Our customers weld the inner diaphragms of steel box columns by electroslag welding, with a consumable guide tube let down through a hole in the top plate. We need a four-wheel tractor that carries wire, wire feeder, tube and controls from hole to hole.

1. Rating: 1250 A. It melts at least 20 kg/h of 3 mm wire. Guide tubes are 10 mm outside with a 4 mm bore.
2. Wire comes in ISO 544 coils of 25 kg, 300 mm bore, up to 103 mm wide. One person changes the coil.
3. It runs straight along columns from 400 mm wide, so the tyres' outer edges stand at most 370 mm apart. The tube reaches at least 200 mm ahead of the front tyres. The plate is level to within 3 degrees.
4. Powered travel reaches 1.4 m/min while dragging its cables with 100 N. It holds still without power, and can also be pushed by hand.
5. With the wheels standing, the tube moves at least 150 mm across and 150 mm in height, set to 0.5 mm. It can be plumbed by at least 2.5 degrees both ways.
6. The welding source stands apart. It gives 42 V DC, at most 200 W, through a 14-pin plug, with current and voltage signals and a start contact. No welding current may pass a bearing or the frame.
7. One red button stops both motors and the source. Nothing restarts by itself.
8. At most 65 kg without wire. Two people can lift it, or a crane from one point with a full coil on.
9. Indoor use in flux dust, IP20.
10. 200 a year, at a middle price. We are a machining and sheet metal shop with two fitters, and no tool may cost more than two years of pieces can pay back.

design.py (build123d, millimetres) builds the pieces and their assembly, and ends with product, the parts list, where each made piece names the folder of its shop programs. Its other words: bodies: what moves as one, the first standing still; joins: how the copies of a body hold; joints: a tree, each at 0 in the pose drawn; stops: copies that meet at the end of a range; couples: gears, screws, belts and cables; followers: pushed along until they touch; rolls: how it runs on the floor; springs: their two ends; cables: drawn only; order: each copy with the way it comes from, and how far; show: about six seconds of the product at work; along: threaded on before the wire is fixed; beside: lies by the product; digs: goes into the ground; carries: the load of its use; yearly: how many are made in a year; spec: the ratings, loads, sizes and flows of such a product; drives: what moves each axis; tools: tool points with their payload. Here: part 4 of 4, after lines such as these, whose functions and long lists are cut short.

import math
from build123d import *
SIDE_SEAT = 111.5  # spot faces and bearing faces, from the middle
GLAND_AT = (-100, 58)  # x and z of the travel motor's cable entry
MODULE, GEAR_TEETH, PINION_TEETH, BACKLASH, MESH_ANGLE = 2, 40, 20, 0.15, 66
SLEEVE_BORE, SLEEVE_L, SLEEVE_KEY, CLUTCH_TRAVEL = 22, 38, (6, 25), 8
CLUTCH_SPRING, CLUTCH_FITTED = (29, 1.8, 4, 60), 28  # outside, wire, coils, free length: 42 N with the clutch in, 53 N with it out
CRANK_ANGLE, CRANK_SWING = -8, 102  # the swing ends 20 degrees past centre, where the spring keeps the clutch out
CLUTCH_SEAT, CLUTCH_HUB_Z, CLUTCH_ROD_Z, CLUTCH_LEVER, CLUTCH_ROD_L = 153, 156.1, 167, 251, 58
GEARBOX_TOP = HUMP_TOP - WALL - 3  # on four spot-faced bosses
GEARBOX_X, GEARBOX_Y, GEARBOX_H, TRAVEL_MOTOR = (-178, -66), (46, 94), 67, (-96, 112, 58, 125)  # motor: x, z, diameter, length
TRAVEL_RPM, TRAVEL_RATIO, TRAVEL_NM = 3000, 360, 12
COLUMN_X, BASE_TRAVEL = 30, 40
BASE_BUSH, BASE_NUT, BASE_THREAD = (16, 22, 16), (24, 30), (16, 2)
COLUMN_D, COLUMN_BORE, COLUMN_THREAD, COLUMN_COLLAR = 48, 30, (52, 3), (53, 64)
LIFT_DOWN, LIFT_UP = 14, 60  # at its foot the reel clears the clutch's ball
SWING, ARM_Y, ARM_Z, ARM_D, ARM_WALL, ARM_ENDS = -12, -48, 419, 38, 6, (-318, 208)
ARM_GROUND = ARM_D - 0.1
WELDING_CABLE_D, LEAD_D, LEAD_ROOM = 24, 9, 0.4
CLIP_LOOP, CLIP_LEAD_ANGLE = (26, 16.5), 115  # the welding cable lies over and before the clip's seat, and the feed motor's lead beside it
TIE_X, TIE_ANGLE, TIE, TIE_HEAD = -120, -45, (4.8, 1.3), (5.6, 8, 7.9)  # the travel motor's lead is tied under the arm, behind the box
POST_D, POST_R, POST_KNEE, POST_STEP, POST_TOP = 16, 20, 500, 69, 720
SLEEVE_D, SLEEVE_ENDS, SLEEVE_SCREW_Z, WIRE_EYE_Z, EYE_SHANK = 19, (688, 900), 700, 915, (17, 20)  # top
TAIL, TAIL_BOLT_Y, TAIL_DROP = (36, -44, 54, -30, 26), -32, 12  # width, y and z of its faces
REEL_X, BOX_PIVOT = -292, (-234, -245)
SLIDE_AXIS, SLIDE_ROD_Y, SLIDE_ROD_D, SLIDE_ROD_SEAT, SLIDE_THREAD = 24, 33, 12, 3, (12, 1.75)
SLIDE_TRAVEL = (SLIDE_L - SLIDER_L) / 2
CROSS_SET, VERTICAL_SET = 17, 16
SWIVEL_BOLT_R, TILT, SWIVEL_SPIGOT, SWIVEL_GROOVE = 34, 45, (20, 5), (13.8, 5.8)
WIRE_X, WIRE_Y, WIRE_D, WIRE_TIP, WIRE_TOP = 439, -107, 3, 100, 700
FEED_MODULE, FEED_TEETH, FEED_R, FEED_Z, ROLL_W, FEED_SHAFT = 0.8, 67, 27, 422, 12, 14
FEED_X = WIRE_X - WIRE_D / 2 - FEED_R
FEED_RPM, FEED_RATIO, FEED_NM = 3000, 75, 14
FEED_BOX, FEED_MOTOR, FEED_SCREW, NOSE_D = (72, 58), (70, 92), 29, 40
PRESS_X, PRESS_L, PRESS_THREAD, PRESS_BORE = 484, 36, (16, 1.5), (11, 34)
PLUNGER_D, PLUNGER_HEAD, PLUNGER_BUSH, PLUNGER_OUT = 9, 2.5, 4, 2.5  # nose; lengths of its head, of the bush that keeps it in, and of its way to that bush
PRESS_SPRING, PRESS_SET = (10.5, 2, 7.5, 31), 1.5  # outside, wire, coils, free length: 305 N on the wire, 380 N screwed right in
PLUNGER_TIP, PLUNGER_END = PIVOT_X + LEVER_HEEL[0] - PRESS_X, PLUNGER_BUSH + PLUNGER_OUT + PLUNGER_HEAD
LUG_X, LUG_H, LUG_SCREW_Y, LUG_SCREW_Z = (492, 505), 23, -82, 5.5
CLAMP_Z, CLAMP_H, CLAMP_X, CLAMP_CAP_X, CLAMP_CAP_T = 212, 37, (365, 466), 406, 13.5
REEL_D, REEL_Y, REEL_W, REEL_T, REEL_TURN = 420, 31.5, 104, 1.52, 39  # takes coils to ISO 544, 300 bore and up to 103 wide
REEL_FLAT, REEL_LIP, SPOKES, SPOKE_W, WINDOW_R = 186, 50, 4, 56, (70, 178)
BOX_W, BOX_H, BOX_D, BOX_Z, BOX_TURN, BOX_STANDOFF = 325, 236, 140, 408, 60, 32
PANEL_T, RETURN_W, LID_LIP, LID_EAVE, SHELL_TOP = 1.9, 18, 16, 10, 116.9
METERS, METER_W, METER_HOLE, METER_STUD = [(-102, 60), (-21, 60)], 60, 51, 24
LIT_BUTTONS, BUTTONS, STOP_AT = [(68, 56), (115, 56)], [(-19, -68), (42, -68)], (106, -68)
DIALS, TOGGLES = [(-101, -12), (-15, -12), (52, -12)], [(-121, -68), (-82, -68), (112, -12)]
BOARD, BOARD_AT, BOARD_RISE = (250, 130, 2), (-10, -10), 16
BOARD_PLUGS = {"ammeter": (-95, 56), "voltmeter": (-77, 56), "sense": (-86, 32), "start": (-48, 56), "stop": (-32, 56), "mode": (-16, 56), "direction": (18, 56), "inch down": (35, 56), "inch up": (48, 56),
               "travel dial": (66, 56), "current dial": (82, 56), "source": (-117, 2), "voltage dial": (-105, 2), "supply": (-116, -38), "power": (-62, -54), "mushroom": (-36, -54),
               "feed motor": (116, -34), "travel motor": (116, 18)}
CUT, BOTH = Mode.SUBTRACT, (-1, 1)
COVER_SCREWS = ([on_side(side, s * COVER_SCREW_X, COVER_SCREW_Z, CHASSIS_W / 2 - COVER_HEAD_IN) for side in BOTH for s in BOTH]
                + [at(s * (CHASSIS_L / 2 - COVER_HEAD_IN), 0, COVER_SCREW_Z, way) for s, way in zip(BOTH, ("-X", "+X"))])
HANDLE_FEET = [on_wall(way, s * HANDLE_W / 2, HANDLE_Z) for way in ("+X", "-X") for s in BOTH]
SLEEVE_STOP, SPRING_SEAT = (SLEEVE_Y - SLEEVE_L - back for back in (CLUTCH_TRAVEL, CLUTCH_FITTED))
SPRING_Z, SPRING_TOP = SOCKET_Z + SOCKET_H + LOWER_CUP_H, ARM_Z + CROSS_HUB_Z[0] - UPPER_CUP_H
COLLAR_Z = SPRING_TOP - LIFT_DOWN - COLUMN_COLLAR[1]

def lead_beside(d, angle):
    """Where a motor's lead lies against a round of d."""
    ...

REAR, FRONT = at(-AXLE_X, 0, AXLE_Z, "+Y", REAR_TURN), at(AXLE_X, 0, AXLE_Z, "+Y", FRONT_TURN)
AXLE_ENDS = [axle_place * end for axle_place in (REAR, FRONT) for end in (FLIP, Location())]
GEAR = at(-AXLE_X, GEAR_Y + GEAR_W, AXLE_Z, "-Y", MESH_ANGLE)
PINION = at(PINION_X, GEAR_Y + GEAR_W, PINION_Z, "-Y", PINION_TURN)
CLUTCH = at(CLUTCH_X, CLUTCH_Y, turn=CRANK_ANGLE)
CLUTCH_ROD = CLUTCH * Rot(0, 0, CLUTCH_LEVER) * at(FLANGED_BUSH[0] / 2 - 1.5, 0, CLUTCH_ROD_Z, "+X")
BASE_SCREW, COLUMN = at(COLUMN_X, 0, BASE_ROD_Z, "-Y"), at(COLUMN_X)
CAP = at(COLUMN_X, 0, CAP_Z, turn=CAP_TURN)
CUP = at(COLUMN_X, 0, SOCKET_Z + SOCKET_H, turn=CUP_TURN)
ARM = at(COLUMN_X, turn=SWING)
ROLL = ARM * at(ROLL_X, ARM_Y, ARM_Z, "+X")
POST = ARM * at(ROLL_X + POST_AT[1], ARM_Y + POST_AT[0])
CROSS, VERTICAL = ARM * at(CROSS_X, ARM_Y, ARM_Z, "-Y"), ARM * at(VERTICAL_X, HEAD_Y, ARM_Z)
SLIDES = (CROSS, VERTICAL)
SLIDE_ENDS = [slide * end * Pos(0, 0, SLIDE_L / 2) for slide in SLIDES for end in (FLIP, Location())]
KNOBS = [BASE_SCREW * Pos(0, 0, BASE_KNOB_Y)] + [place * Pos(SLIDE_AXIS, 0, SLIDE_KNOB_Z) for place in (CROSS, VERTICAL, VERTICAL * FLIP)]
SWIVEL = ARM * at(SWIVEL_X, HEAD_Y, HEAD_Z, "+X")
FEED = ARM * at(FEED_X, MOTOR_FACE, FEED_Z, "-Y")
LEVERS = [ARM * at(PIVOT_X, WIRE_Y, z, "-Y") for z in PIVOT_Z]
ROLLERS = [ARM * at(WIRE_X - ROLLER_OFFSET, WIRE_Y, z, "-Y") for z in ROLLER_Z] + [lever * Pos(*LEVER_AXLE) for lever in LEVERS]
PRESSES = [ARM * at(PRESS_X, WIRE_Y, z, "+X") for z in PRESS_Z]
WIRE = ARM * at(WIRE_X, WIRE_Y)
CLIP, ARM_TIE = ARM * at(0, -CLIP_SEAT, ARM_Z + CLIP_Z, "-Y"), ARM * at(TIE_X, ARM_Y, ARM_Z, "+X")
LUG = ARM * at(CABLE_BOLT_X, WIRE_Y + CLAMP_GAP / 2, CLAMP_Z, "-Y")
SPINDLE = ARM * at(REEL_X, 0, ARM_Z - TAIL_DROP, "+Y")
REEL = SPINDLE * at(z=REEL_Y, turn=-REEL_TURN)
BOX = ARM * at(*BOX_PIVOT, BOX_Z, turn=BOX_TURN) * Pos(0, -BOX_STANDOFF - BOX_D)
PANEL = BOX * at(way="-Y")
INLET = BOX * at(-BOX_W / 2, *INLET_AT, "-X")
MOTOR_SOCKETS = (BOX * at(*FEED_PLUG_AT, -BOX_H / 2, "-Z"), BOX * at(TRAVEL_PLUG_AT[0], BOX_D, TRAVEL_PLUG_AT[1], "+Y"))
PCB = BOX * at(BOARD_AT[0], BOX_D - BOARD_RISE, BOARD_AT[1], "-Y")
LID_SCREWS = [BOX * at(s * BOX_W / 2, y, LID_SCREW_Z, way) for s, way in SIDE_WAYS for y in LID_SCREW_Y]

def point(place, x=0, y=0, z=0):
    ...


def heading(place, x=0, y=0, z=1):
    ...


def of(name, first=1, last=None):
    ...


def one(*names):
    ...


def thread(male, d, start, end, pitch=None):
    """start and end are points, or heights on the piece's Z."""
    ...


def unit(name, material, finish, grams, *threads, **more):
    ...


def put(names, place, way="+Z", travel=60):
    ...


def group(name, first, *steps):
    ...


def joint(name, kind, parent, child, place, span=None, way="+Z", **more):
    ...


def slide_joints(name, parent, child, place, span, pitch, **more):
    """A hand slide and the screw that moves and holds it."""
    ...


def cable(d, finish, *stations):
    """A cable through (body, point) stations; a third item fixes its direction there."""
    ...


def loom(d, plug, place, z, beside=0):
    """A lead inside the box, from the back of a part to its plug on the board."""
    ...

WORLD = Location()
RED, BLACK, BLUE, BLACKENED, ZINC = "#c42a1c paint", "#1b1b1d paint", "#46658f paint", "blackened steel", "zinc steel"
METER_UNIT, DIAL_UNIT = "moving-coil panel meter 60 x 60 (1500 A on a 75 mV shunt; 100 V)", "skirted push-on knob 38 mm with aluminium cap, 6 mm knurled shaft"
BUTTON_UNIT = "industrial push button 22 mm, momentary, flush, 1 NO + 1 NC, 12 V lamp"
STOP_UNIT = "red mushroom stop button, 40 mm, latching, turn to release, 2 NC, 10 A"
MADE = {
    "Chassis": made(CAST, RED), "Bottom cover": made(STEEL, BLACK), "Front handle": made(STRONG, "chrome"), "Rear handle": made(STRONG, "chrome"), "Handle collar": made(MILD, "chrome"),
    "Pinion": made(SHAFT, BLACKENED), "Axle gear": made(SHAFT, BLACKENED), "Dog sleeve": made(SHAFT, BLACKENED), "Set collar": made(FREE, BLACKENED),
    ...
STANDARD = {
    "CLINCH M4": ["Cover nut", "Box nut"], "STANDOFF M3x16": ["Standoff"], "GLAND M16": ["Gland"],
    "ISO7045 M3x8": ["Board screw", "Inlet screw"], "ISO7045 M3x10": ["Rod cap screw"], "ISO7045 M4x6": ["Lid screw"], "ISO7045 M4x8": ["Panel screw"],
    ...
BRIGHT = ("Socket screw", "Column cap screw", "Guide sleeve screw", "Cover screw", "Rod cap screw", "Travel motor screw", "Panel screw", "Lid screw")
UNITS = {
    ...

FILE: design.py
    "Button body": unit(BUTTON_UNIT, "PA6", "chrome", 35, thread(True, 22, 0, -16, 1.5)), "Green cap": unit(BUTTON_UNIT, "PC", "#12a368 plastic", 4), "Red cap": unit(BUTTON_UNIT, "PC", "#e23a22 plastic", 4),
    "Stop body": unit(STOP_UNIT, "PA6", "grey plastic", 42, thread(True, 22, 0, -16, 1.5)), "Stop head": unit(STOP_UNIT, "PA6", "#d43a28 plastic", 14),
    "Button nut": unit("fixing ring M22 x 1.5", "PA6", "grey plastic", 3, thread(False, 22, 0, 6, 1.5)),
    "Toggle switch": unit("toggle switch M12, DPDT on-off-on, 10 A", "brass", "nickel", 25, thread(True, 12, 0, 9, 0.75)), "Toggle nut": unit("panel nut M12 x 0.75", "brass", "nickel", 1.2, thread(False, 12, 0, 2.5, 0.75)),
    "Potentiometer": unit("rotary potentiometer 24 mm, 5k linear, M8", "steel", ZINC, 18, thread(True, 8, 0, 7, 0.75)), "Potentiometer nut": unit("panel nut M8 x 0.75", "brass", "nickel", 1, thread(False, 8, 0, 2.2, 0.75)),
    "Dial knob": unit(DIAL_UNIT, "ABS", "black plastic", 14), "Dial cap": unit(DIAL_UNIT, "aluminium", "aluminium", 1),
}


def wheel_set(first):
    return [copy for name in ("Axle bearing inner ring", "Wheel spacer", "Wheel key", "Wheel", "Tyre", "Wheel washer", "Wheel nut") for copy in of(name, first, first + 1)]


def slide_frame(n):
    return of("Slide base", n) + of("Slide base screw", 4 * n - 3, 4 * n) + of("Slide end screw", 8 * n - 7, 8 * n) + [c for name in ("Slide end", "Slide bush", "Slide rod") for c in of(name, 2 * n - 1, 2 * n)]


def knob(n):
    return of("Slide knob", n) + of("Knob set screw", n)


BODIES = {
    "frame": one("Chassis"),
    "rear axle": one("Rear axle", "Axle gear", "Gear bush", "Feather key", "Clutch spring", "Set collar", "Collar set screw") + wheel_set(1),  # with the clutch out, the axle turns in the gear
    "front axle": one("Front axle") + wheel_set(3),
    "dog sleeve": one("Dog sleeve"),
    "pinion": one("Travel output shaft", "Pinion", "Pinion set screw"),
    "clutch lever": one("Clutch shaft", "Crank pin", "Clutch hub", "Clutch rod", "Ball knob"),
    "base slide screw": one("Base screw", "Base screw clip") + knob(1),
    "column": one("Base carriage", "Base nut", "Saddle plate", "Column socket", "Column pin", "Column", "Column cap", "Column cap screw", "Eye bolt")
    + [c for name in ("Carriage bush", "Saddle screw", "Socket washer", "Socket screw") for c in of(name, 1, 4)],
    "lower cup": one("Lower cup", "Lift spring"),
    "arm": one("Cross clamp", "Upper cup", "Column lock lever", "Arm pinch bolt", "Cable clip", "Clip screw", "Arm", "Arm plug", "Cable tie", "Roll stop screw", "Reel spindle", "Drag washer", "Wave washer", "Reel nut", "Box stub", "Box lock lever")
    + of("Tail clamp", 1, 2) + of("Tail screw", 1, 2) + of("Tail pin", 1, 5),
    "roll hub": one("Roll hub", "Roll pinch screw", "Guide rod", "Guide rod set screw", "Guide sleeve", "Guide sleeve screw", "Wire eye", "Eye screw") + slide_frame(1),
    "cross slide screw": one("Cross screw") + of("Thrust collar", 1, 2) + knob(2),
    "cross slider": one("Slider", "Slide nut") + slide_frame(2),
    "vertical slide screw": one("Vertical screw") + of("Thrust collar", 3, 4) + knob(3) + knob(4),
    "vertical slider": of("Slider", 2) + of("Slide nut", 2) + one("Swivel base") + of("Swivel base screw", 1, 4),
    # Lock levers and pinch bolts stand tightened, and the thumb screws' trim of the clamp plate, 3 degrees each way, stands set
    "head": one("Swivel ring", "Insulating disc", "Bracket flange", "Bracket plate", "Feed motor", "Nose sleeve", "Feeder body", "Top guide", "Feeder washer", "Feeder pinch bolt", "Hanger", "Link", "Clamp plate",
                "Trim pivot bolt", "Trim yoke", "Tube clamp", "Clamp cap", "Cable lug", "Lug sleeve", "Lug washer", "Lug bolt", "Guide tube", "Wire liner", "Liner holder", "Liner set screw")
    + [c for name in ("Swivel bolt", "Bolt sleeve", "Swivel washer", "Swivel nut", "Roller bearing inner ring", "Stud spacer", "Roller stud", "Lever pivot", "Pressure lug", "Hanger screw", "Yoke screw",
                      "Thumb screw", "Clamp mount screw", "Clamp screw", "Top guide screw", "Holder screw") for c in of(name, 1, 2)]
    + [c for name in ("Feed motor screw", "Lug screw", "Link screw") for c in of(name, 1, 4)] + of("Hanger washer", 1, 6) + of("Hanger nut", 1, 6),
    "feed roll": one("Feed output shaft", "Feed roll bush", "Feed roll", "Roll cap", "Roll screw"),
    "wire": one("Welding wire"),
    **{f"roller {n}": of("Roller", n) + of("Roller bearing outer ring", n) for n in range(1, 5)},
    **{f"lever {n}": of("Pressure lever", n) + of("Roller pin", n) + of("Roller bearing inner ring", n + 2) + of("Fork spacer", 2 * n - 1, 2 * n) for n in (1, 2)},
    **{f"pressure screw {n}": of("Pressure screw", n) + of("Pressure knob", n) + of("Pressure spring", n) + of("Plunger bush", n) for n in (1, 2)},
    **{f"plunger {n}": of("Plunger", n) for n in (1, 2)},
    "reel": one("Reel hub", "Reel spider", "Wire coil") + of("Reel flange", 1, 2) + of("Reel bush", 1, 2) + of("Reel screw", 1, 3 * SPOKES)
    + [c for name in ("Coil bar", "Reel stud", "Reel wing nut") for c in of(name, 1, SPOKES)],
    "box": one("Box angle", "Backing plate", "Box shell", "Box lid", "Control board", "Inlet", "Inlet plug", "Panel", "Stop body", "Stop head")
    + [c for count, names in ((2, ("Motor socket", "Motor socket nut", "Motor plug", "Meter case", "Meter movement", "Meter cover", "Green cap", "Red cap")),
                              (3, ("Toggle switch", "Toggle nut", "Potentiometer", "Potentiometer nut", "Dial knob", "Dial cap")),
                              (4, ("Angle screw", "Lid screw", "Inlet screw", "Inlet nut", "Panel screw", "Meter nut", "Button body")),
                              (5, ("Button nut",)), (6, ("Standoff", "Board screw")), (8, ("Box nut",))) for name in names for c in of(name, 1, count)],
}

CROSS_RANGE, VERTICAL_RANGE = ([-SLIDE_TRAVEL - offset, SLIDE_TRAVEL - offset] for offset in (CROSS_SET, VERTICAL_SET))
# Over its hole the tube goes down into the work. On a closed plate it is first moved clear.
# The arm's swing has no stop: its range is what the cables allow
LIFTED, HEAD_UP = {"column.slide": LIFT_UP}, {"vertical slide knob": -360 * VERTICAL_RANGE[1] / SLIDE_THREAD[1]}
CUP_RANGE = [0, 360 * (COLLAR_Z - SPRING_Z) / COLUMN_THREAD[1]]
JOINTS = [
    joint("travel", "hinge", "frame", "rear axle", REAR),
    joint("front axle", "hinge", "frame", "front axle", FRONT),
    joint("pinion", "hinge", "frame", "pinion", PINION, way="-Z"),
    joint("clutch lever", "hinge", "frame", "clutch lever", CLUTCH * Pos(0, 0, CLUTCH_SEAT), [-CRANK_SWING, 0], holds_by=one("Crank pin", "Dog sleeve")),
    joint("clutch", "slide", "rear axle", "dog sleeve", REAR, [-CLUTCH_TRAVEL, 0]),
    *slide_joints("base slide", "frame", "column", BASE_SCREW, [-BASE_TRAVEL, BASE_TRAVEL], BASE_THREAD[1]),
    joint("column", "turn-slide", "column", "arm", COLUMN * Pos(0, 0, ARM_Z), {"slide": [-LIFT_DOWN, LIFT_UP], "turn": [-90 - SWING, 90 - SWING]}, holds_by=one("Cross clamp", "Column"), after=HEAD_UP),
    joint("spring setting", "screw", "column", "lower cup", CUP, CUP_RANGE, pitch=COLUMN_THREAD[1], after=LIFTED),
    joint("arm roll", "hinge", "arm", "roll hub", ROLL, [-90, 90], holds_by=one("Roll hub", "Arm"), after=LIFTED),
    *slide_joints("cross slide", "roll hub", "cross slider", CROSS * Pos(SLIDE_AXIS, 0), CROSS_RANGE, SLIDE_THREAD[1]),
    *slide_joints("vertical slide", "cross slider", "vertical slider", VERTICAL * Pos(SLIDE_AXIS, 0), VERTICAL_RANGE, SLIDE_THREAD[1], after={**LIFTED, "head tilt": -15}),
    joint("head tilt", "hinge", "vertical slider", "head", SWIVEL, [-TILT, TILT], holds_by=one("Swivel ring", "Swivel base"), after=LIFTED),
    joint("wire feed", "hinge", "head", "feed roll", FEED, way="-Z"),
    joint("wire", "slide", "head", "wire", WIRE * Pos(0, 0, FEED_Z), [WIRE_TIP + 10 - FEED_Z, WIRE_TIP], "-Z", comes_out=True),
    *[joint(f"lever {n}", "hinge", "head", f"lever {n}", LEVERS[n - 1], [0, 2]) for n in (1, 2)],
    *[joint(f"roller {n}", "hinge", "head" if n < 3 else f"lever {n - 2}", f"roller {n}", ROLLERS[n - 1]) for n in range(1, 5)],
    *[joint(f"pressure screw {n}", "screw", "head", f"pressure screw {n}", PRESSES[n - 1], [360 * end / PRESS_THREAD[1] for end in (-PRESS_SET, LUG_X[1] - PRESS_X)], pitch=PRESS_THREAD[1], comes_out=True) for n in (1, 2)],
    *[joint(f"plunger {n}", "slide", f"pressure screw {n}", f"plunger {n}", PRESSES[n - 1], [-PLUNGER_OUT, 2]) for n in (1, 2)],
    joint("reel", "hinge", "arm", "reel", REEL, holds_by=one("Drag washer") + of("Reel bush", 2)),
    joint("box swivel", "hinge", "arm", "box", ARM * Pos(*BOX_PIVOT, BOX_Z), [-107, 31], holds_by=one("Box angle", "Box stub")),
]


def knob_steps(n):
    return [put(of("Slide knob", n), KNOBS[n - 1], travel=30), put(of("Knob set screw", n), KNOBS[n - 1], "+X", 12)]


def slide_steps(n, screw):
    place, far, near = SLIDES[n - 1], 2 * n - 1, 2 * n
    ends = [[group(f"slide end {k}", of("Slide end", k), put(of("Slide bush", k), SLIDE_ENDS[k - 1], "-Z", 20)), put([f"@slide end {k}"], SLIDE_ENDS[k - 1], travel=40)] for k in (far, near)]
    return [put(of("Slide base", n), place, "+X"), put(of("Slide base screw", 4 * n - 3, 4 * n), place, "+X", 30), *ends[0], put(of("Slide end screw", 4 * far - 3, 4 * far - 2), place, "-Z", 25),
            put(of("Slide rod", far, near), place, travel=200), put(of("Slide end screw", 4 * far - 1, 4 * far), place, "-Z", 25),
            group(f"slider {n}", of("Slider", n), put(of("Slide nut", n), place, "-Z", 35), put(one(screw), place, travel=200),
                  put(of("Thrust collar", far), place, "-Z", 45), put(of("Thrust collar", near), place, travel=45)), put([f"@slider {n}"], place, travel=230),
            *ends[1], put(of("Slide end screw", 4 * near - 3, 4 * near), place, travel=25)]


def wheel_steps(n):
    end = AXLE_ENDS[n - 1]
    return [put(of("Wheel spacer", n), end, travel=70), put(of("Wheel key", n), end, "+X", 10), group(f"wheel {n}", of("Wheel", n), put(of("Tyre", n), end, travel=35)),
            put([f"@wheel {n}"], end, travel=45), put(of("Wheel washer", n), end, travel=20), put(of("Wheel nut", n), end, travel=20)]


def bearing(kind, n):
    return of(f"{kind} bearing inner ring", n) + of(f"{kind} bearing outer ring", n)


def roller_group(n, *steps):
    return group(f"roller {n}", of("Roller", n), put(bearing("Roller", n), ROLLERS[n - 1], travel=15), *steps)


def each(name, places, way="+Z", travel=25, first=1):
    return [put(of(name, n), place, way, travel) for n, place in enumerate(places, first)]


CHASSIS_STEPS = [
    {"put": one("Chassis")}, *[step for k, name in ((0, "Front handle"), (2, "Rear handle")) for step in (
        group(name.lower(), one(name), put(of("Handle collar", k + 1, k + 2), HANDLE_FEET[k], "-Z", 30)), put([f"@{name.lower()}"], HANDLE_FEET[k]))],
    *each("Handle washer", HANDLE_FEET, "-Z", 10), *each("Handle screw", HANDLE_FEET, "-Z", 20),
    put(one("Gland"), WORLD, "+Y", 20), put(one("Flanged bush", "Lever stop pin"), WORLD, travel=30),
    group("clutch shaft", one("Clutch shaft"), put(one("Crank pin"), WORLD, "-Z", 20)), put(["@clutch shaft"], WORLD, "-Z", 170),
    put(one("Clutch hub"), WORLD, travel=30), put(one("Clutch rod"), CLUTCH_ROD, travel=20), put(one("Ball knob"), CLUTCH_ROD, travel=20),
    group("travel drive", one("Travel motor", "Travel output shaft"), put(one("Pinion"), PINION, travel=130), put(one("Pinion set screw"), PINION, "-X", 15), put(of("Dowel sleeve", 1, 2), WORLD, travel=10)),
    put(["@travel drive"], WORLD, "-Z", 150), put(of("Travel motor washer", 1, 4), WORLD, travel=10), put(of("Travel motor screw", 1, 4), WORLD, travel=30),
    group("clutch", one("Axle gear"), put(one("Gear bush"), GEAR, "-Z", 25), put(one("Dog sleeve"), GEAR, travel=15)), put(["@clutch"], WORLD, "-Z", 110),
    group("rear axle", one("Rear axle"), put(one("Clutch spring"), REAR, travel=230), put(one("Feather key"), REAR, "+X", 10)), put(["@rear axle"], WORLD, "-Y", 300),
    put(one("Set collar"), WORLD, "+Y", 140), put(one("Collar set screw"), REAR, "+X", 10), put(one("Front axle"), WORLD, "-Y", 300),
    *[put(bearing("Axle", n), end, travel=80) for n, end in enumerate(AXLE_ENDS, 1)],
    group("carriage", one("Base carriage"), put(one("Base nut") + of("Carriage bush", 1, 2), WORLD, "-Y", 40), put(of("Carriage bush", 3, 4), WORLD, "+Y", 25)), put(["@carriage"], WORLD, "-Z", 110),
    put(of("Base rod", 1, 2), WORLD, "-Y", 235), put(one("Base screw"), WORLD, "-Y", 240), put(of("Flanged bush", 2), WORLD, "-Y", 50), put(of("Flanged bush", 3), WORLD, "+Y", 30),
    put(one("Base screw clip"), WORLD, "-Z", 20), *[put(of(name, count * k + 1, count * (k + 1)), WORLD, way, 20) for k, way in enumerate(("-Y", "+Y")) for name, count in (("Rod cap", 2), ("Rod screw", 2), ("Rod cap screw", 6))], *knob_steps(1),
    group("bottom cover", one("Bottom cover"), *each("Cover nut", COVER_SCREWS, "-Z", 10)), put(["@bottom cover"], WORLD, "-Z", 30), *each("Cover screw", COVER_SCREWS),
    *[step for n in range(1, 5) for step in wheel_steps(n)],
    *[put(names, WORLD, travel=100) for names in (one("Deck plate"), of("Deck screw", 1, 4), one("Saddle plate"), of("Saddle screw", 1, 4), one("Column socket"), of("Socket washer", 1, 4), of("Socket screw", 1, 4))],
    group("column", one("Column"), put(one("Lower cup"), WORLD, "-Z", 90)), put(["@column"], WORLD, travel=100), put(one("Column pin"), WORLD, "-X", 70),
    *[put(one(name), WORLD, travel=360) for name in ("Lift spring", "Upper cup", "Cross clamp")],
    put(one("Column lock lever"), ARM, "+X", 50), put(one("Column cap"), WORLD), put(one("Column cap screw"), CAP, "+X", 20), put(one("Eye bolt"), WORLD),
]

HEAD_STEPS = [
    put(one("Arm"), ARM, "-X", 300), put(one("Arm pinch bolt"), ARM, travel=40), put(of("Tail pin", 3), ARM), put(one("Cable clip"), ARM, "-Y"), put(one("Clip screw"), ARM, "-Y", 20),
    put(one("Roll hub"), ROLL), put(one("Roll stop screw"), ARM, "+Y", 30), put(one("Roll pinch screw"), ARM, travel=30),

    *slide_steps(1, "Cross screw"), *knob_steps(2), *slide_steps(2, "Vertical screw"), *knob_steps(3), *knob_steps(4),
    group("swivel", one("Swivel base"), put(of("Swivel bolt", 1, 2), SWIVEL, "-Z")), put(["@swivel"], SWIVEL), put(of("Swivel base screw", 1, 4), SWIVEL),
    put(one("Swivel ring"), SWIVEL), put(one("Insulating disc"), SWIVEL), group("bracket", one("Bracket flange"), put(one("Bracket plate"), SWIVEL)), put(["@bracket"], SWIVEL),
    *[put(of(name, 1, 2), SWIVEL, travel=25) for name in ("Bolt sleeve", "Swivel washer", "Swivel nut")],
    put(one("Feed motor", "Feed output shaft"), FEED, "-Z", 70), put(of("Feed motor screw", 1, 4), FEED), put(one("Nose sleeve"), FEED), put(one("Feeder body"), FEED),
    put(one("Feeder washer"), ARM, travel=20), put(one("Feeder pinch bolt"), ARM), *[put(one(name), FEED, travel=25) for name in ("Feed roll bush", "Feed roll", "Roll cap", "Roll screw")],
    put(of("Stud spacer", 1, 2), FEED), *[step for n in (1, 2) for step in (roller_group(n), put([f"@roller {n}"], FEED))], put(of("Roller stud", 1, 2), FEED),
    *[step for n in (1, 2) for step in (
        group(f"lever {n}", of("Pressure lever", n), roller_group(n + 2, put(of("Fork spacer", 2 * n - 1), FEED, "-Z", 15), put(of("Fork spacer", 2 * n), FEED, travel=15)),
              put([f"@roller {n + 2}"], FEED, "-X", 40), put(of("Roller pin", n), FEED, travel=40)), put([f"@lever {n}"], FEED))],
    put(of("Lever pivot", 1, 2), FEED), put(of("Pressure lug", 1, 2), ARM, "+X"), put(of("Lug screw", 1, 4), ARM, "+X"), put(one("Top guide"), ARM), put(of("Top guide screw", 1, 2), ARM, travel=20),
    *[step for n in (1, 2) for step in (group(f"pressure screw {n}", of("Pressure screw", n), put(of("Pressure spring", n), ARM, "-X", 40), put(of("Plunger", n), ARM, "-X", 20),
                                              put(of("Plunger bush", n), ARM, "-X", 20), put(of("Pressure knob", n), ARM, "+X", 20)), put([f"@pressure screw {n}"], ARM, "+X", 40))],
    put(one("Hanger"), FEED, "-Z", 30), put(of("Hanger screw", 1, 2), FEED), put(of("Hanger washer", 1, 2), FEED, "-Z", 20), put(of("Hanger nut", 1, 2), FEED, "-Z", 20),
    put(one("Link"), FEED), put(of("Link screw", 1, 4), FEED), put(of("Hanger washer", 3, 6), FEED, "-Z", 20), put(of("Hanger nut", 3, 6), FEED, "-Z", 20),
    group("tube clamp", one("Clamp plate"), put(one("Tube clamp"), FEED), put(of("Clamp mount screw", 1, 2), FEED, "-Z"), put(one("Trim yoke"), FEED, "-Z"), put(of("Yoke screw", 1, 2), FEED, "-Z")),
    put(["@tube clamp"], FEED), put(one("Trim pivot bolt"), FEED, "-Z", 30), put(one("Thumb screw"), ARM, "-Z", 45), put(of("Thumb screw", 2), ARM, travel=45),
    group("liner", one("Liner holder"), put(one("Wire liner"), ARM, travel=100), put(one("Liner set screw"), FEED, travel=10)), group("lug", one("Cable lug"), put(one("Lug sleeve"), ARM, "-X", 25)),
    *[put(names, FEED) for names in (["@liner"], of("Holder screw", 1, 2), one("Guide tube"), one("Clamp cap"), of("Clamp screw", 1, 2), ["@lug"], one("Lug washer"), one("Lug bolt"))],
    put(one("Guide rod"), ARM, travel=100), put(one("Guide rod set screw"), ARM, "-X", 15),
    group("wire guide", one("Guide sleeve"), put(one("Wire eye"), ARM, travel=30), put(one("Eye screw"), ARM, "-X", 15)), put(["@wire guide"], ARM), put(one("Guide sleeve screw"), ARM, "-X", 20),
]

TAIL_STEPS = [
    put(of("Tail clamp", 2), ARM, "-X", 120), put(one("Tail clamp"), ARM, "-X"), put(of("Tail screw", 1, 2), ARM), put(one("Arm plug"), ARM, "-X", 20),
    put(one("Reel spindle"), SPINDLE, travel=35), put(one("Box stub"), ARM, "-Y", 35), put(of("Tail pin", 1, 2), ARM), put(of("Tail pin", 4, 5), ARM),
    group("reel", one("Reel hub"), put(one("Reel bush"), REEL, "-Z", 30), put(of("Reel bush", 2), REEL, travel=30), put(one("Reel flange"), REEL, "-Z", 30), put(one("Reel spider"), REEL, "-Z", 30),
          put(of("Coil bar", 1, SPOKES), REEL, travel=30), put(of("Reel screw", 1, 3 * SPOKES), REEL, "-Z", 30), put(of("Reel stud", 1, SPOKES), REEL, travel=20)),
    put(["@reel"], REEL, travel=170), *[put(one(name), REEL, travel=35) for name in ("Drag washer", "Wave washer", "Reel nut")],
    put(one("Wire coil"), REEL, travel=140), put(of("Reel flange", 2), REEL, travel=40), put(of("Reel wing nut", 1, SPOKES), REEL, travel=20),
    group("box", one("Box shell"), put(of("Standoff", 1, 6), PANEL, "-Z", 20), *each("Box nut", LID_SCREWS, "-Z", 10), put(of("Box nut", 5, 8), PANEL, "-Z", 10),
          put(one("Backing plate"), PANEL, travel=140), put(one("Box angle"), PANEL, "-Z"), put(of("Angle screw", 1, 4), PANEL, "-Z", 15), put(one("Inlet"), INLET), put(of("Inlet screw", 1, 4), INLET), put(of("Inlet nut", 1, 4), INLET, "-Z", 15),
          *each("Motor socket", MOTOR_SOCKETS), *each("Motor socket nut", MOTOR_SOCKETS, "-Z"), put(one("Control board"), PANEL, travel=140), put(of("Board screw", 1, 6), PANEL, travel=140),
          group("panel", one("Panel"), *[put(of("Meter case", n) + of("Meter movement", n) + of("Meter cover", n), PANEL) for n in (1, 2)], put(of("Meter nut", 1, 4), PANEL, "-Z"),
                *[put(of("Button body", n) + of("Green cap" if n % 2 else "Red cap", (n + 1) // 2), PANEL) for n in range(1, 5)], put(one("Stop body", "Stop head"), PANEL), put(of("Button nut", 1, 5), PANEL, "-Z"),
                put(of("Toggle switch", 1, 3) + of("Potentiometer", 1, 3), PANEL, "-Z"), put(of("Toggle nut", 1, 3) + of("Potentiometer nut", 1, 3), PANEL), *[put(of("Dial knob", n) + of("Dial cap", n), PANEL) for n in (1, 2, 3)]),
          put(["@panel"], PANEL), put(of("Panel screw", 1, 4), PANEL), put(one("Box lid"), BOX), *each("Lid screw", LID_SCREWS)),
    put(["@box"], ARM, travel=150), put(one("Box lock lever"), ARM, travel=70), put(one("Inlet plug"), INLET), *each("Motor plug", MOTOR_SOCKETS),
    {"put": one("Cable tie"), "in_place": "tied"}, put(one("Welding wire"), ARM, travel=WIRE_TOP), put(one("Run-off ring"), WORLD),
]

PRESSED = [("Cover nut", 6, "Bottom cover"), ("Box nut", 8, "Box shell"), ("Standoff", 6, "Box shell"), ("Flanged bush", 3, "Chassis"), ("Axle bearing outer ring", 4, "Chassis"),
           ("Lever stop pin", 1, "Chassis"), ("Gear bush", 1, "Axle gear"), ("Carriage bush", 4, "Base carriage"), ("Base nut", 1, "Base carriage"),
           ("Column pin", 1, "Column socket"), ("Column pin", 1, "Column"), ("Arm plug", 1, "Arm"), ("Nose sleeve", 1, "Feed motor"), ("Reel bush", 2, "Reel hub")]
PRESSED_PAIRS = [("Slide bush", "Slide end", 4), ("Roller bearing outer ring", "Roller", 4), ("Roller pin", "Pressure lever", 2), ("Dial knob", "Potentiometer", 3),
                 ("Tail pin", "Tail clamp", 2), ("Plunger bush", "Pressure screw", 2)]
WHEEL_RPM = TRAVEL_RPM / TRAVEL_RATIO * PINION_TEETH / GEAR_TEETH  # 4.2 rpm: 1.6 m/min
ALONG_ARM, DOWNWARD = heading(ARM, 1, 0, 0), [0, 0, -1]
PANEL_LEADS = [({"ammeter": 2, "voltmeter": 2}, METERS, -26), ({"travel dial": 3, "current dial": 3, "voltage dial": 3}, DIALS, -12 - PANEL_T),  # plugs with their wires, the parts, and their backs
               ({"start": 4, "stop": 4, "inch down": 2, "inch up": 2, "mushroom": 4}, LIT_BUTTONS + BUTTONS + [STOP_AT], -42), ({"direction": 5, "mode": 3, "power": 2}, TOGGLES, -18 - PANEL_T)]

# Supply: the welding source stands apart and sends 42 V DC, at most 4.8 A, through the 14-core cable, with the shunt's signal, the arc voltage, the voltage setting and its start contact.
# 42 V rail: slow fuse 6.3 A, power toggle, mushroom stop. It feeds the feed motor (100 W, 3 A, limited to 4 A, own fuse 3.15 A) and the travel motor (60 W, 1.8 A, limited to 3 A, own fuse 2 A),
#   each through a MOSFET bridge on the board, a GX20 plug and a 2 x 1.5 mm2 cable. The controller runs only one at a time, ramps and reverses them, and holds their speeds by armature voltage and current.
#   With the clutch in, the worm gear holds the tractor: there are no brakes and no encoders.
# 12 V rail: step-down converter on the board, 1 A, for relays, lamps, gate drivers and the controller's 5 V. The run relay holds itself; stop and mushroom drop it, and with it the wire feed,
#   automatic travel and the source. The mushroom also cuts the supply of both motors and their gate drivers. After it, after a loss of power or after wire feed, nothing travels until the direction toggle has been at its centre.
# Shunt and arc voltage reach the meters through four 1 A fuses, in a corner of the board that lies 5 mm from all other copper.
# Welding current: it follows the wire's speed, 1250 A at the full 22 kg/h of 3 mm wire. The one 120 mm2 cable and its lug carry 550 A to the tube clamp; above that, more go on a longer bolt.
#   The hanger parts the clamp from the feeder; nose sleeve and roll bush part the feeder from its motor; the swivel's disc and the reel's bushes part head and reel from the frame.
SLACK = [(201, -196, 307), (166, -197, 342), (128, -174, 362), (58, -67, 368)]  # 480 mm of welding cable bow forward from lug to clip, which stand 466 apart with roll, tilt and both slides at their ends
TRAVEL_LOOP = [(-238, -108, 290), (-232, -97, 249), (-189, -90, 239), (-154, -89, 287), (-168, -72, 364), (-154, -43, 392)]  # the travel motor's lead hangs in a loop that the box takes up as it swivels
CABLES = [
    cable(WELDING_CABLE_D, "#3a322b rubber", ("head", point(LUG, -54, 0, 5), heading(ARM, -1, 0, 0)), ("head", point(ARM, 264, -128, 225)), *[("arm", point(ARM, *spot)) for spot in SLACK],
          ("arm", point(CLIP, 0, *CLIP_LOOP), heading(ARM, -1, 0, 0)), ("arm", point(ARM, -120, -50, 366)), ("arm", point(ARM, -327, -72, 320)),
          ("frame", [-464, -130, 217]), ("frame", [-524, -180, 126]), ("frame", [-585, -225, 35]), ("frame", [-680, -275, 13], [-0.9, -0.44, 0])),
    cable(14, "black rubber", ("box", point(INLET, z=90), heading(INLET)), ("frame", [-380, -470, 301]), ("frame", [-426, -470, 212]), ("frame", [-468, -470, 118]), ("frame", [-560, -480, 8], [-1, -0.1, 0])),
    cable(LEAD_D, "black rubber", ("box", point(MOTOR_SOCKETS[0], z=50), DOWNWARD), ("arm", [-152, -222, 130]), ("arm", [-82, -208, 58]), ("arm", [-32, -175, 130]), ("arm", point(ARM, -52, -110, 290)),
          ("arm", point(CLIP * Pos(0, *CLIP_LOOP), 0, *lead_beside(WELDING_CABLE_D, CLIP_LEAD_ANGLE)), ALONG_ARM), ("arm", point(ARM, 48, -56, 344)), ("arm", point(ARM, 133, 0, 314)),  # slack for the head
          ("roll hub", point(ARM, 206, 46, 290)), ("cross slider", point(ARM, 286, 61, 327)), ("head", point(ARM, FEED_X - FEED_BOX[0] / 2, 0, FEED_Z - 25), ALONG_ARM)),
    cable(LEAD_D, "black rubber", ("box", point(MOTOR_SOCKETS[1], z=50), heading(MOTOR_SOCKETS[1])), *[("arm", point(ARM, *spot)) for spot in TRAVEL_LOOP], ("arm", point(ARM_TIE, *lead_beside(ARM_GROUND, TIE_ANGLE)), ALONG_ARM),
          ("arm", point(ARM, -55, 20, 395)), ("arm", point(ARM, -30, 55, 345)), ("column", [12, 85, 230]), ("frame", [-15, 175, 150]), ("frame", [-70, 212, 72]),
          ("frame", [GLAND_AT[0], SIDE_SEAT + 30, GLAND_AT[1]], [0, -1, 0]), ("frame", [GLAND_AT[0], SIDE_SEAT - 14, GLAND_AT[1]], [0, -1, 0]), ("frame", [GLAND_AT[0], 62, GEARBOX_TOP - GEARBOX_H], [0, -0.5, 0.87])),
    cable(WIRE_D, "copper", ("arm", point(ARM, REEL_X - 125, REEL_Y + 35, ARM_Z - TAIL_DROP + 138)), ("arm", point(ARM, -258, 55, 726)), ("arm", point(ARM, -154, 45, 802)), ("roll hub", point(POST, POST_STEP - 15, 0, WIRE_EYE_Z), ALONG_ARM),
          ("roll hub", point(POST, POST_STEP + 15, 0, WIRE_EYE_Z), ALONG_ARM), ("wire", point(WIRE, z=WIRE_TOP), DOWNWARD)),
    *[loom(1.6, plug, PANEL * Pos(*spot), z, 2.5 * (pin - (count - 1) / 2)) for plugs, spots, z in PANEL_LEADS for (plug, count), spot in zip(plugs.items(), spots) for pin in range(count)],
    *[loom(5, plug, INLET * Pos(0, y), -16) for plug, y in (("supply", -7), ("source", 0), ("sense", 7))], loom(5, "feed motor", MOTOR_SOCKETS[0], -13),
    cable(5, "grey plastic", ("box", point(MOTOR_SOCKETS[1], z=-13), heading(PCB)), ("box", point(PCB, 138, -66, 40)), ("box", point(PCB, 124, -12, 50)),
          ("box", point(PCB, *BOARD_PLUGS["travel motor"], BOARD[2]), heading(PCB, z=-1))),
]

product = {
    "name": "Electroslag welding tractor, 1250 A",
    "yearly": 200,
    "pieces": {**{name: {"folder": name.lower().replace(" ", "_").replace("-", "_"), **piece} for name, piece in MADE.items()},
               **{name: {"bought": size, **({"finish": ZINC} if name in BRIGHT else {})} for size, names in STANDARD.items() for name in names}, **UNITS},
    "bodies": BODIES,
    "joins": [*[[copy, f"{host}-1", "press"] for name, count, host in PRESSED for copy in of(name, 1, count)],
              *[[*pair, "press"] for a, b, count in PRESSED_PAIRS for pair in zip(of(a, 1, count), of(b, 1, count))],
              *[[f"Axle bearing inner ring-{n}", "Rear axle-1" if n < 3 else "Front axle-1", "press"] for n in range(1, 5)],
              *[[f"Handle collar-{n}", "Front handle-1" if n < 3 else "Rear handle-1", "weld"] for n in range(1, 5)],  # TIG, all round on the outer side
              ["Tail pin-1", "Reel spindle-1", "press"], ["Tail pin-2", "Box stub-1", "press"],
              *[[f"Tail pin-{n}", host, "press"] for n, clamp in ((3, "Cross clamp-1"), (4, "Tail clamp-1"), (5, "Tail clamp-2")) for host in (clamp, "Arm-1")],
              *[[f"Tyre-{n}", f"Wheel-{n}", "glue"] for n in range(1, 5)], [*one("Lug sleeve", "Cable lug"), "glue"],
              *[[f"Slide nut-{n}", f"Slider-{n}", "glue"] for n in (1, 2)],  # retaining compound
              *[[f"Thrust collar-{n}", "Cross screw-1" if n < 3 else "Vertical screw-1", "glue"] for n in range(1, 5)], [*one("Crank pin", "Clutch shaft"), "glue"],  # retaining compound
              *[[f"Pressure knob-{n}", f"Pressure screw-{n}", "glue"] for n in (1, 2)],  # strong threadlocker; set screws, studs and the screws of turning parts take the medium one
              [*one("Bracket plate", "Bracket flange"), "weld"],  # MAG, a fillet on each side
              [*one("Cross clamp", "Arm"), "clamp"], *[[f"Tail clamp-{n}", "Arm-1", "clamp"] for n in (1, 2)], [*one("Feeder body", "Nose sleeve"), "clamp"],
              [*one("Clamp cap", "Guide tube"), "clamp"], [*one("Cable tie", "Arm"), "tie"],
              *[[f"{part}-{n}", f"Meter case-{n}", way] for part, way in (("Meter cover", "press"), ("Meter movement", "glue")) for n in (1, 2)]],  # the meters come assembled
    "joints": JOINTS,
    "stops": [{"joint": "base slide", "at": s * BASE_TRAVEL, "between": one("Base carriage", "Deck plate")} for s in BOTH]
    + [{"joint": "column.slide", "at": -LIFT_DOWN, "between": one("Upper cup", "Column")}, {"joint": "column.slide", "at": LIFT_UP, "between": one("Cross clamp", "Column cap")}]
    + [{"joint": "arm roll", "at": s * 90, "between": one("Roll hub", "Roll stop screw")} for s in BOTH]
    + [{"joint": name, "at": span[k], "between": [f"Slider-{n}", f"Slide end-{2 * n - 1 + k}"]} for n, name, span in ((1, "cross slide", CROSS_RANGE), (2, "vertical slide", VERTICAL_RANGE)) for k in (0, 1)]
    + [{"joint": "head tilt", "at": s * TILT, "between": one("Swivel bolt", "Swivel base")} for s in BOTH]
    + [{"joint": "clutch lever", "at": end, "between": one("Clutch hub", "Lever stop pin")} for end in (-CRANK_SWING, 0)]
    + [{"joint": "spring setting", "at": end, "between": one("Lower cup", name)} for end, name in zip(CUP_RANGE, ("Column socket", "Column"))]
    + [{"joint": f"plunger {n}", "at": -PLUNGER_OUT, "between": of("Plunger", n) + of("Plunger bush", n)} for n in (1, 2)],
    "couples": [{"follows": "pinion", "drive": "travel", "ratio": -GEAR_TEETH / PINION_TEETH, "between": one("Pinion", "Axle gear")},
                {"follows": "base slide", "drive": "base slide knob", "ratio": -BASE_THREAD[1] / 360, "between": one("Base nut", "Base screw")},
                {"follows": "cross slide", "drive": "cross slide knob", "ratio": -SLIDE_THREAD[1] / 360, "between": one("Slide nut", "Cross screw")},
                {"follows": "vertical slide", "drive": "vertical slide knob", "ratio": -SLIDE_THREAD[1] / 360, "between": of("Slide nut", 2) + one("Vertical screw")},
                {"follows": "wire", "drive": "wire feed", "friction": True, "between": one("Welding wire", "Feed roll")},
                *[{"follows": f"roller {n}", "drive": "wire", "friction": True, "between": of("Roller", n) + one("Welding wire")} for n in range(1, 5)]],
    "followers": [{"joint": "clutch", "between": one("Dog sleeve", "Crank pin"), "toward": 1},
                  *[{"joint": f"plunger {n}", "between": of("Plunger", n) + of("Pressure lever", n), "toward": -1} for n in (1, 2)]],
    "springs": [{"copy": "Lift spring-1", "from": ["lower cup", point(COLUMN, z=SPRING_Z)], "to": ["arm", point(COLUMN, z=SPRING_TOP)]},
                {"copy": "Clutch spring-1", "from": ["rear axle", point(REAR, z=SPRING_SEAT)], "to": ["dog sleeve", point(REAR, z=SPRING_SEAT + CLUTCH_FITTED)]},
                *[{"copy": f"Pressure spring-{n}", "from": [f"plunger {n}", point(place, z=PLUNGER_END)], "to": [f"pressure screw {n}", point(place, z=PRESS_BORE[1])]} for n, place in enumerate(PRESSES, 1)]],
    "drives": [{"joint": "travel", "by": one("Travel motor", "Travel output shaft"), "rated": 22, "peak": 36, "speed": 6 * WHEEL_RPM},
               {"joint": "wire feed", "by": one("Feed motor", "Feed output shaft"), "rated": FEED_NM, "peak": 18, "speed": 6 * FEED_RPM / FEED_RATIO}],  # 6.8 m/min of wire
    "tools": [{"on": "Tube clamp-1", "at": point(WIRE, z=CLAMP_Z), "payload_kg": 3}],
    "rolls": {"along": [1, 0, 0], "wheels": [["travel" if n < 3 else "front axle", f"Tyre-{n}"] for n in range(1, 5)], "driven_by": "travel"},
    "digs": one("Guide tube", "Welding wire"),  # they go through a hole in the work
    "beside": one("Run-off ring"),
    "cables": CABLES,
    "order": CHASSIS_STEPS + HEAD_STEPS + TAIL_STEPS,
    "show": [{"move": {"column.slide": 45, "travel": -120, "wire feed": -420}, "seconds": 1},
             {"move": {"travel": 0, "column.turn": -20, "arm roll": 12, "head tilt": -25, "vertical slide knob": -4320}, "seconds": 1.2},
             {"move": {"column.turn": 0, "arm roll": 0, "head tilt": 0, "base slide knob": -3600, "cross slide knob": 4320}, "seconds": 1.3},
             {"move": {"column.slide": 0, "vertical slide knob": 0}, "seconds": 1},
             {"light": True, "move": {"wire feed": 0, "reel": 58}, "seconds": 2, "steady": True}],
    "carries": [{"on": ["Reel hub-1"], "newtons": 250}],
    "spec": {"grams": 52000,
             "ip": 20, "volts": 42, "watts": 200},
}
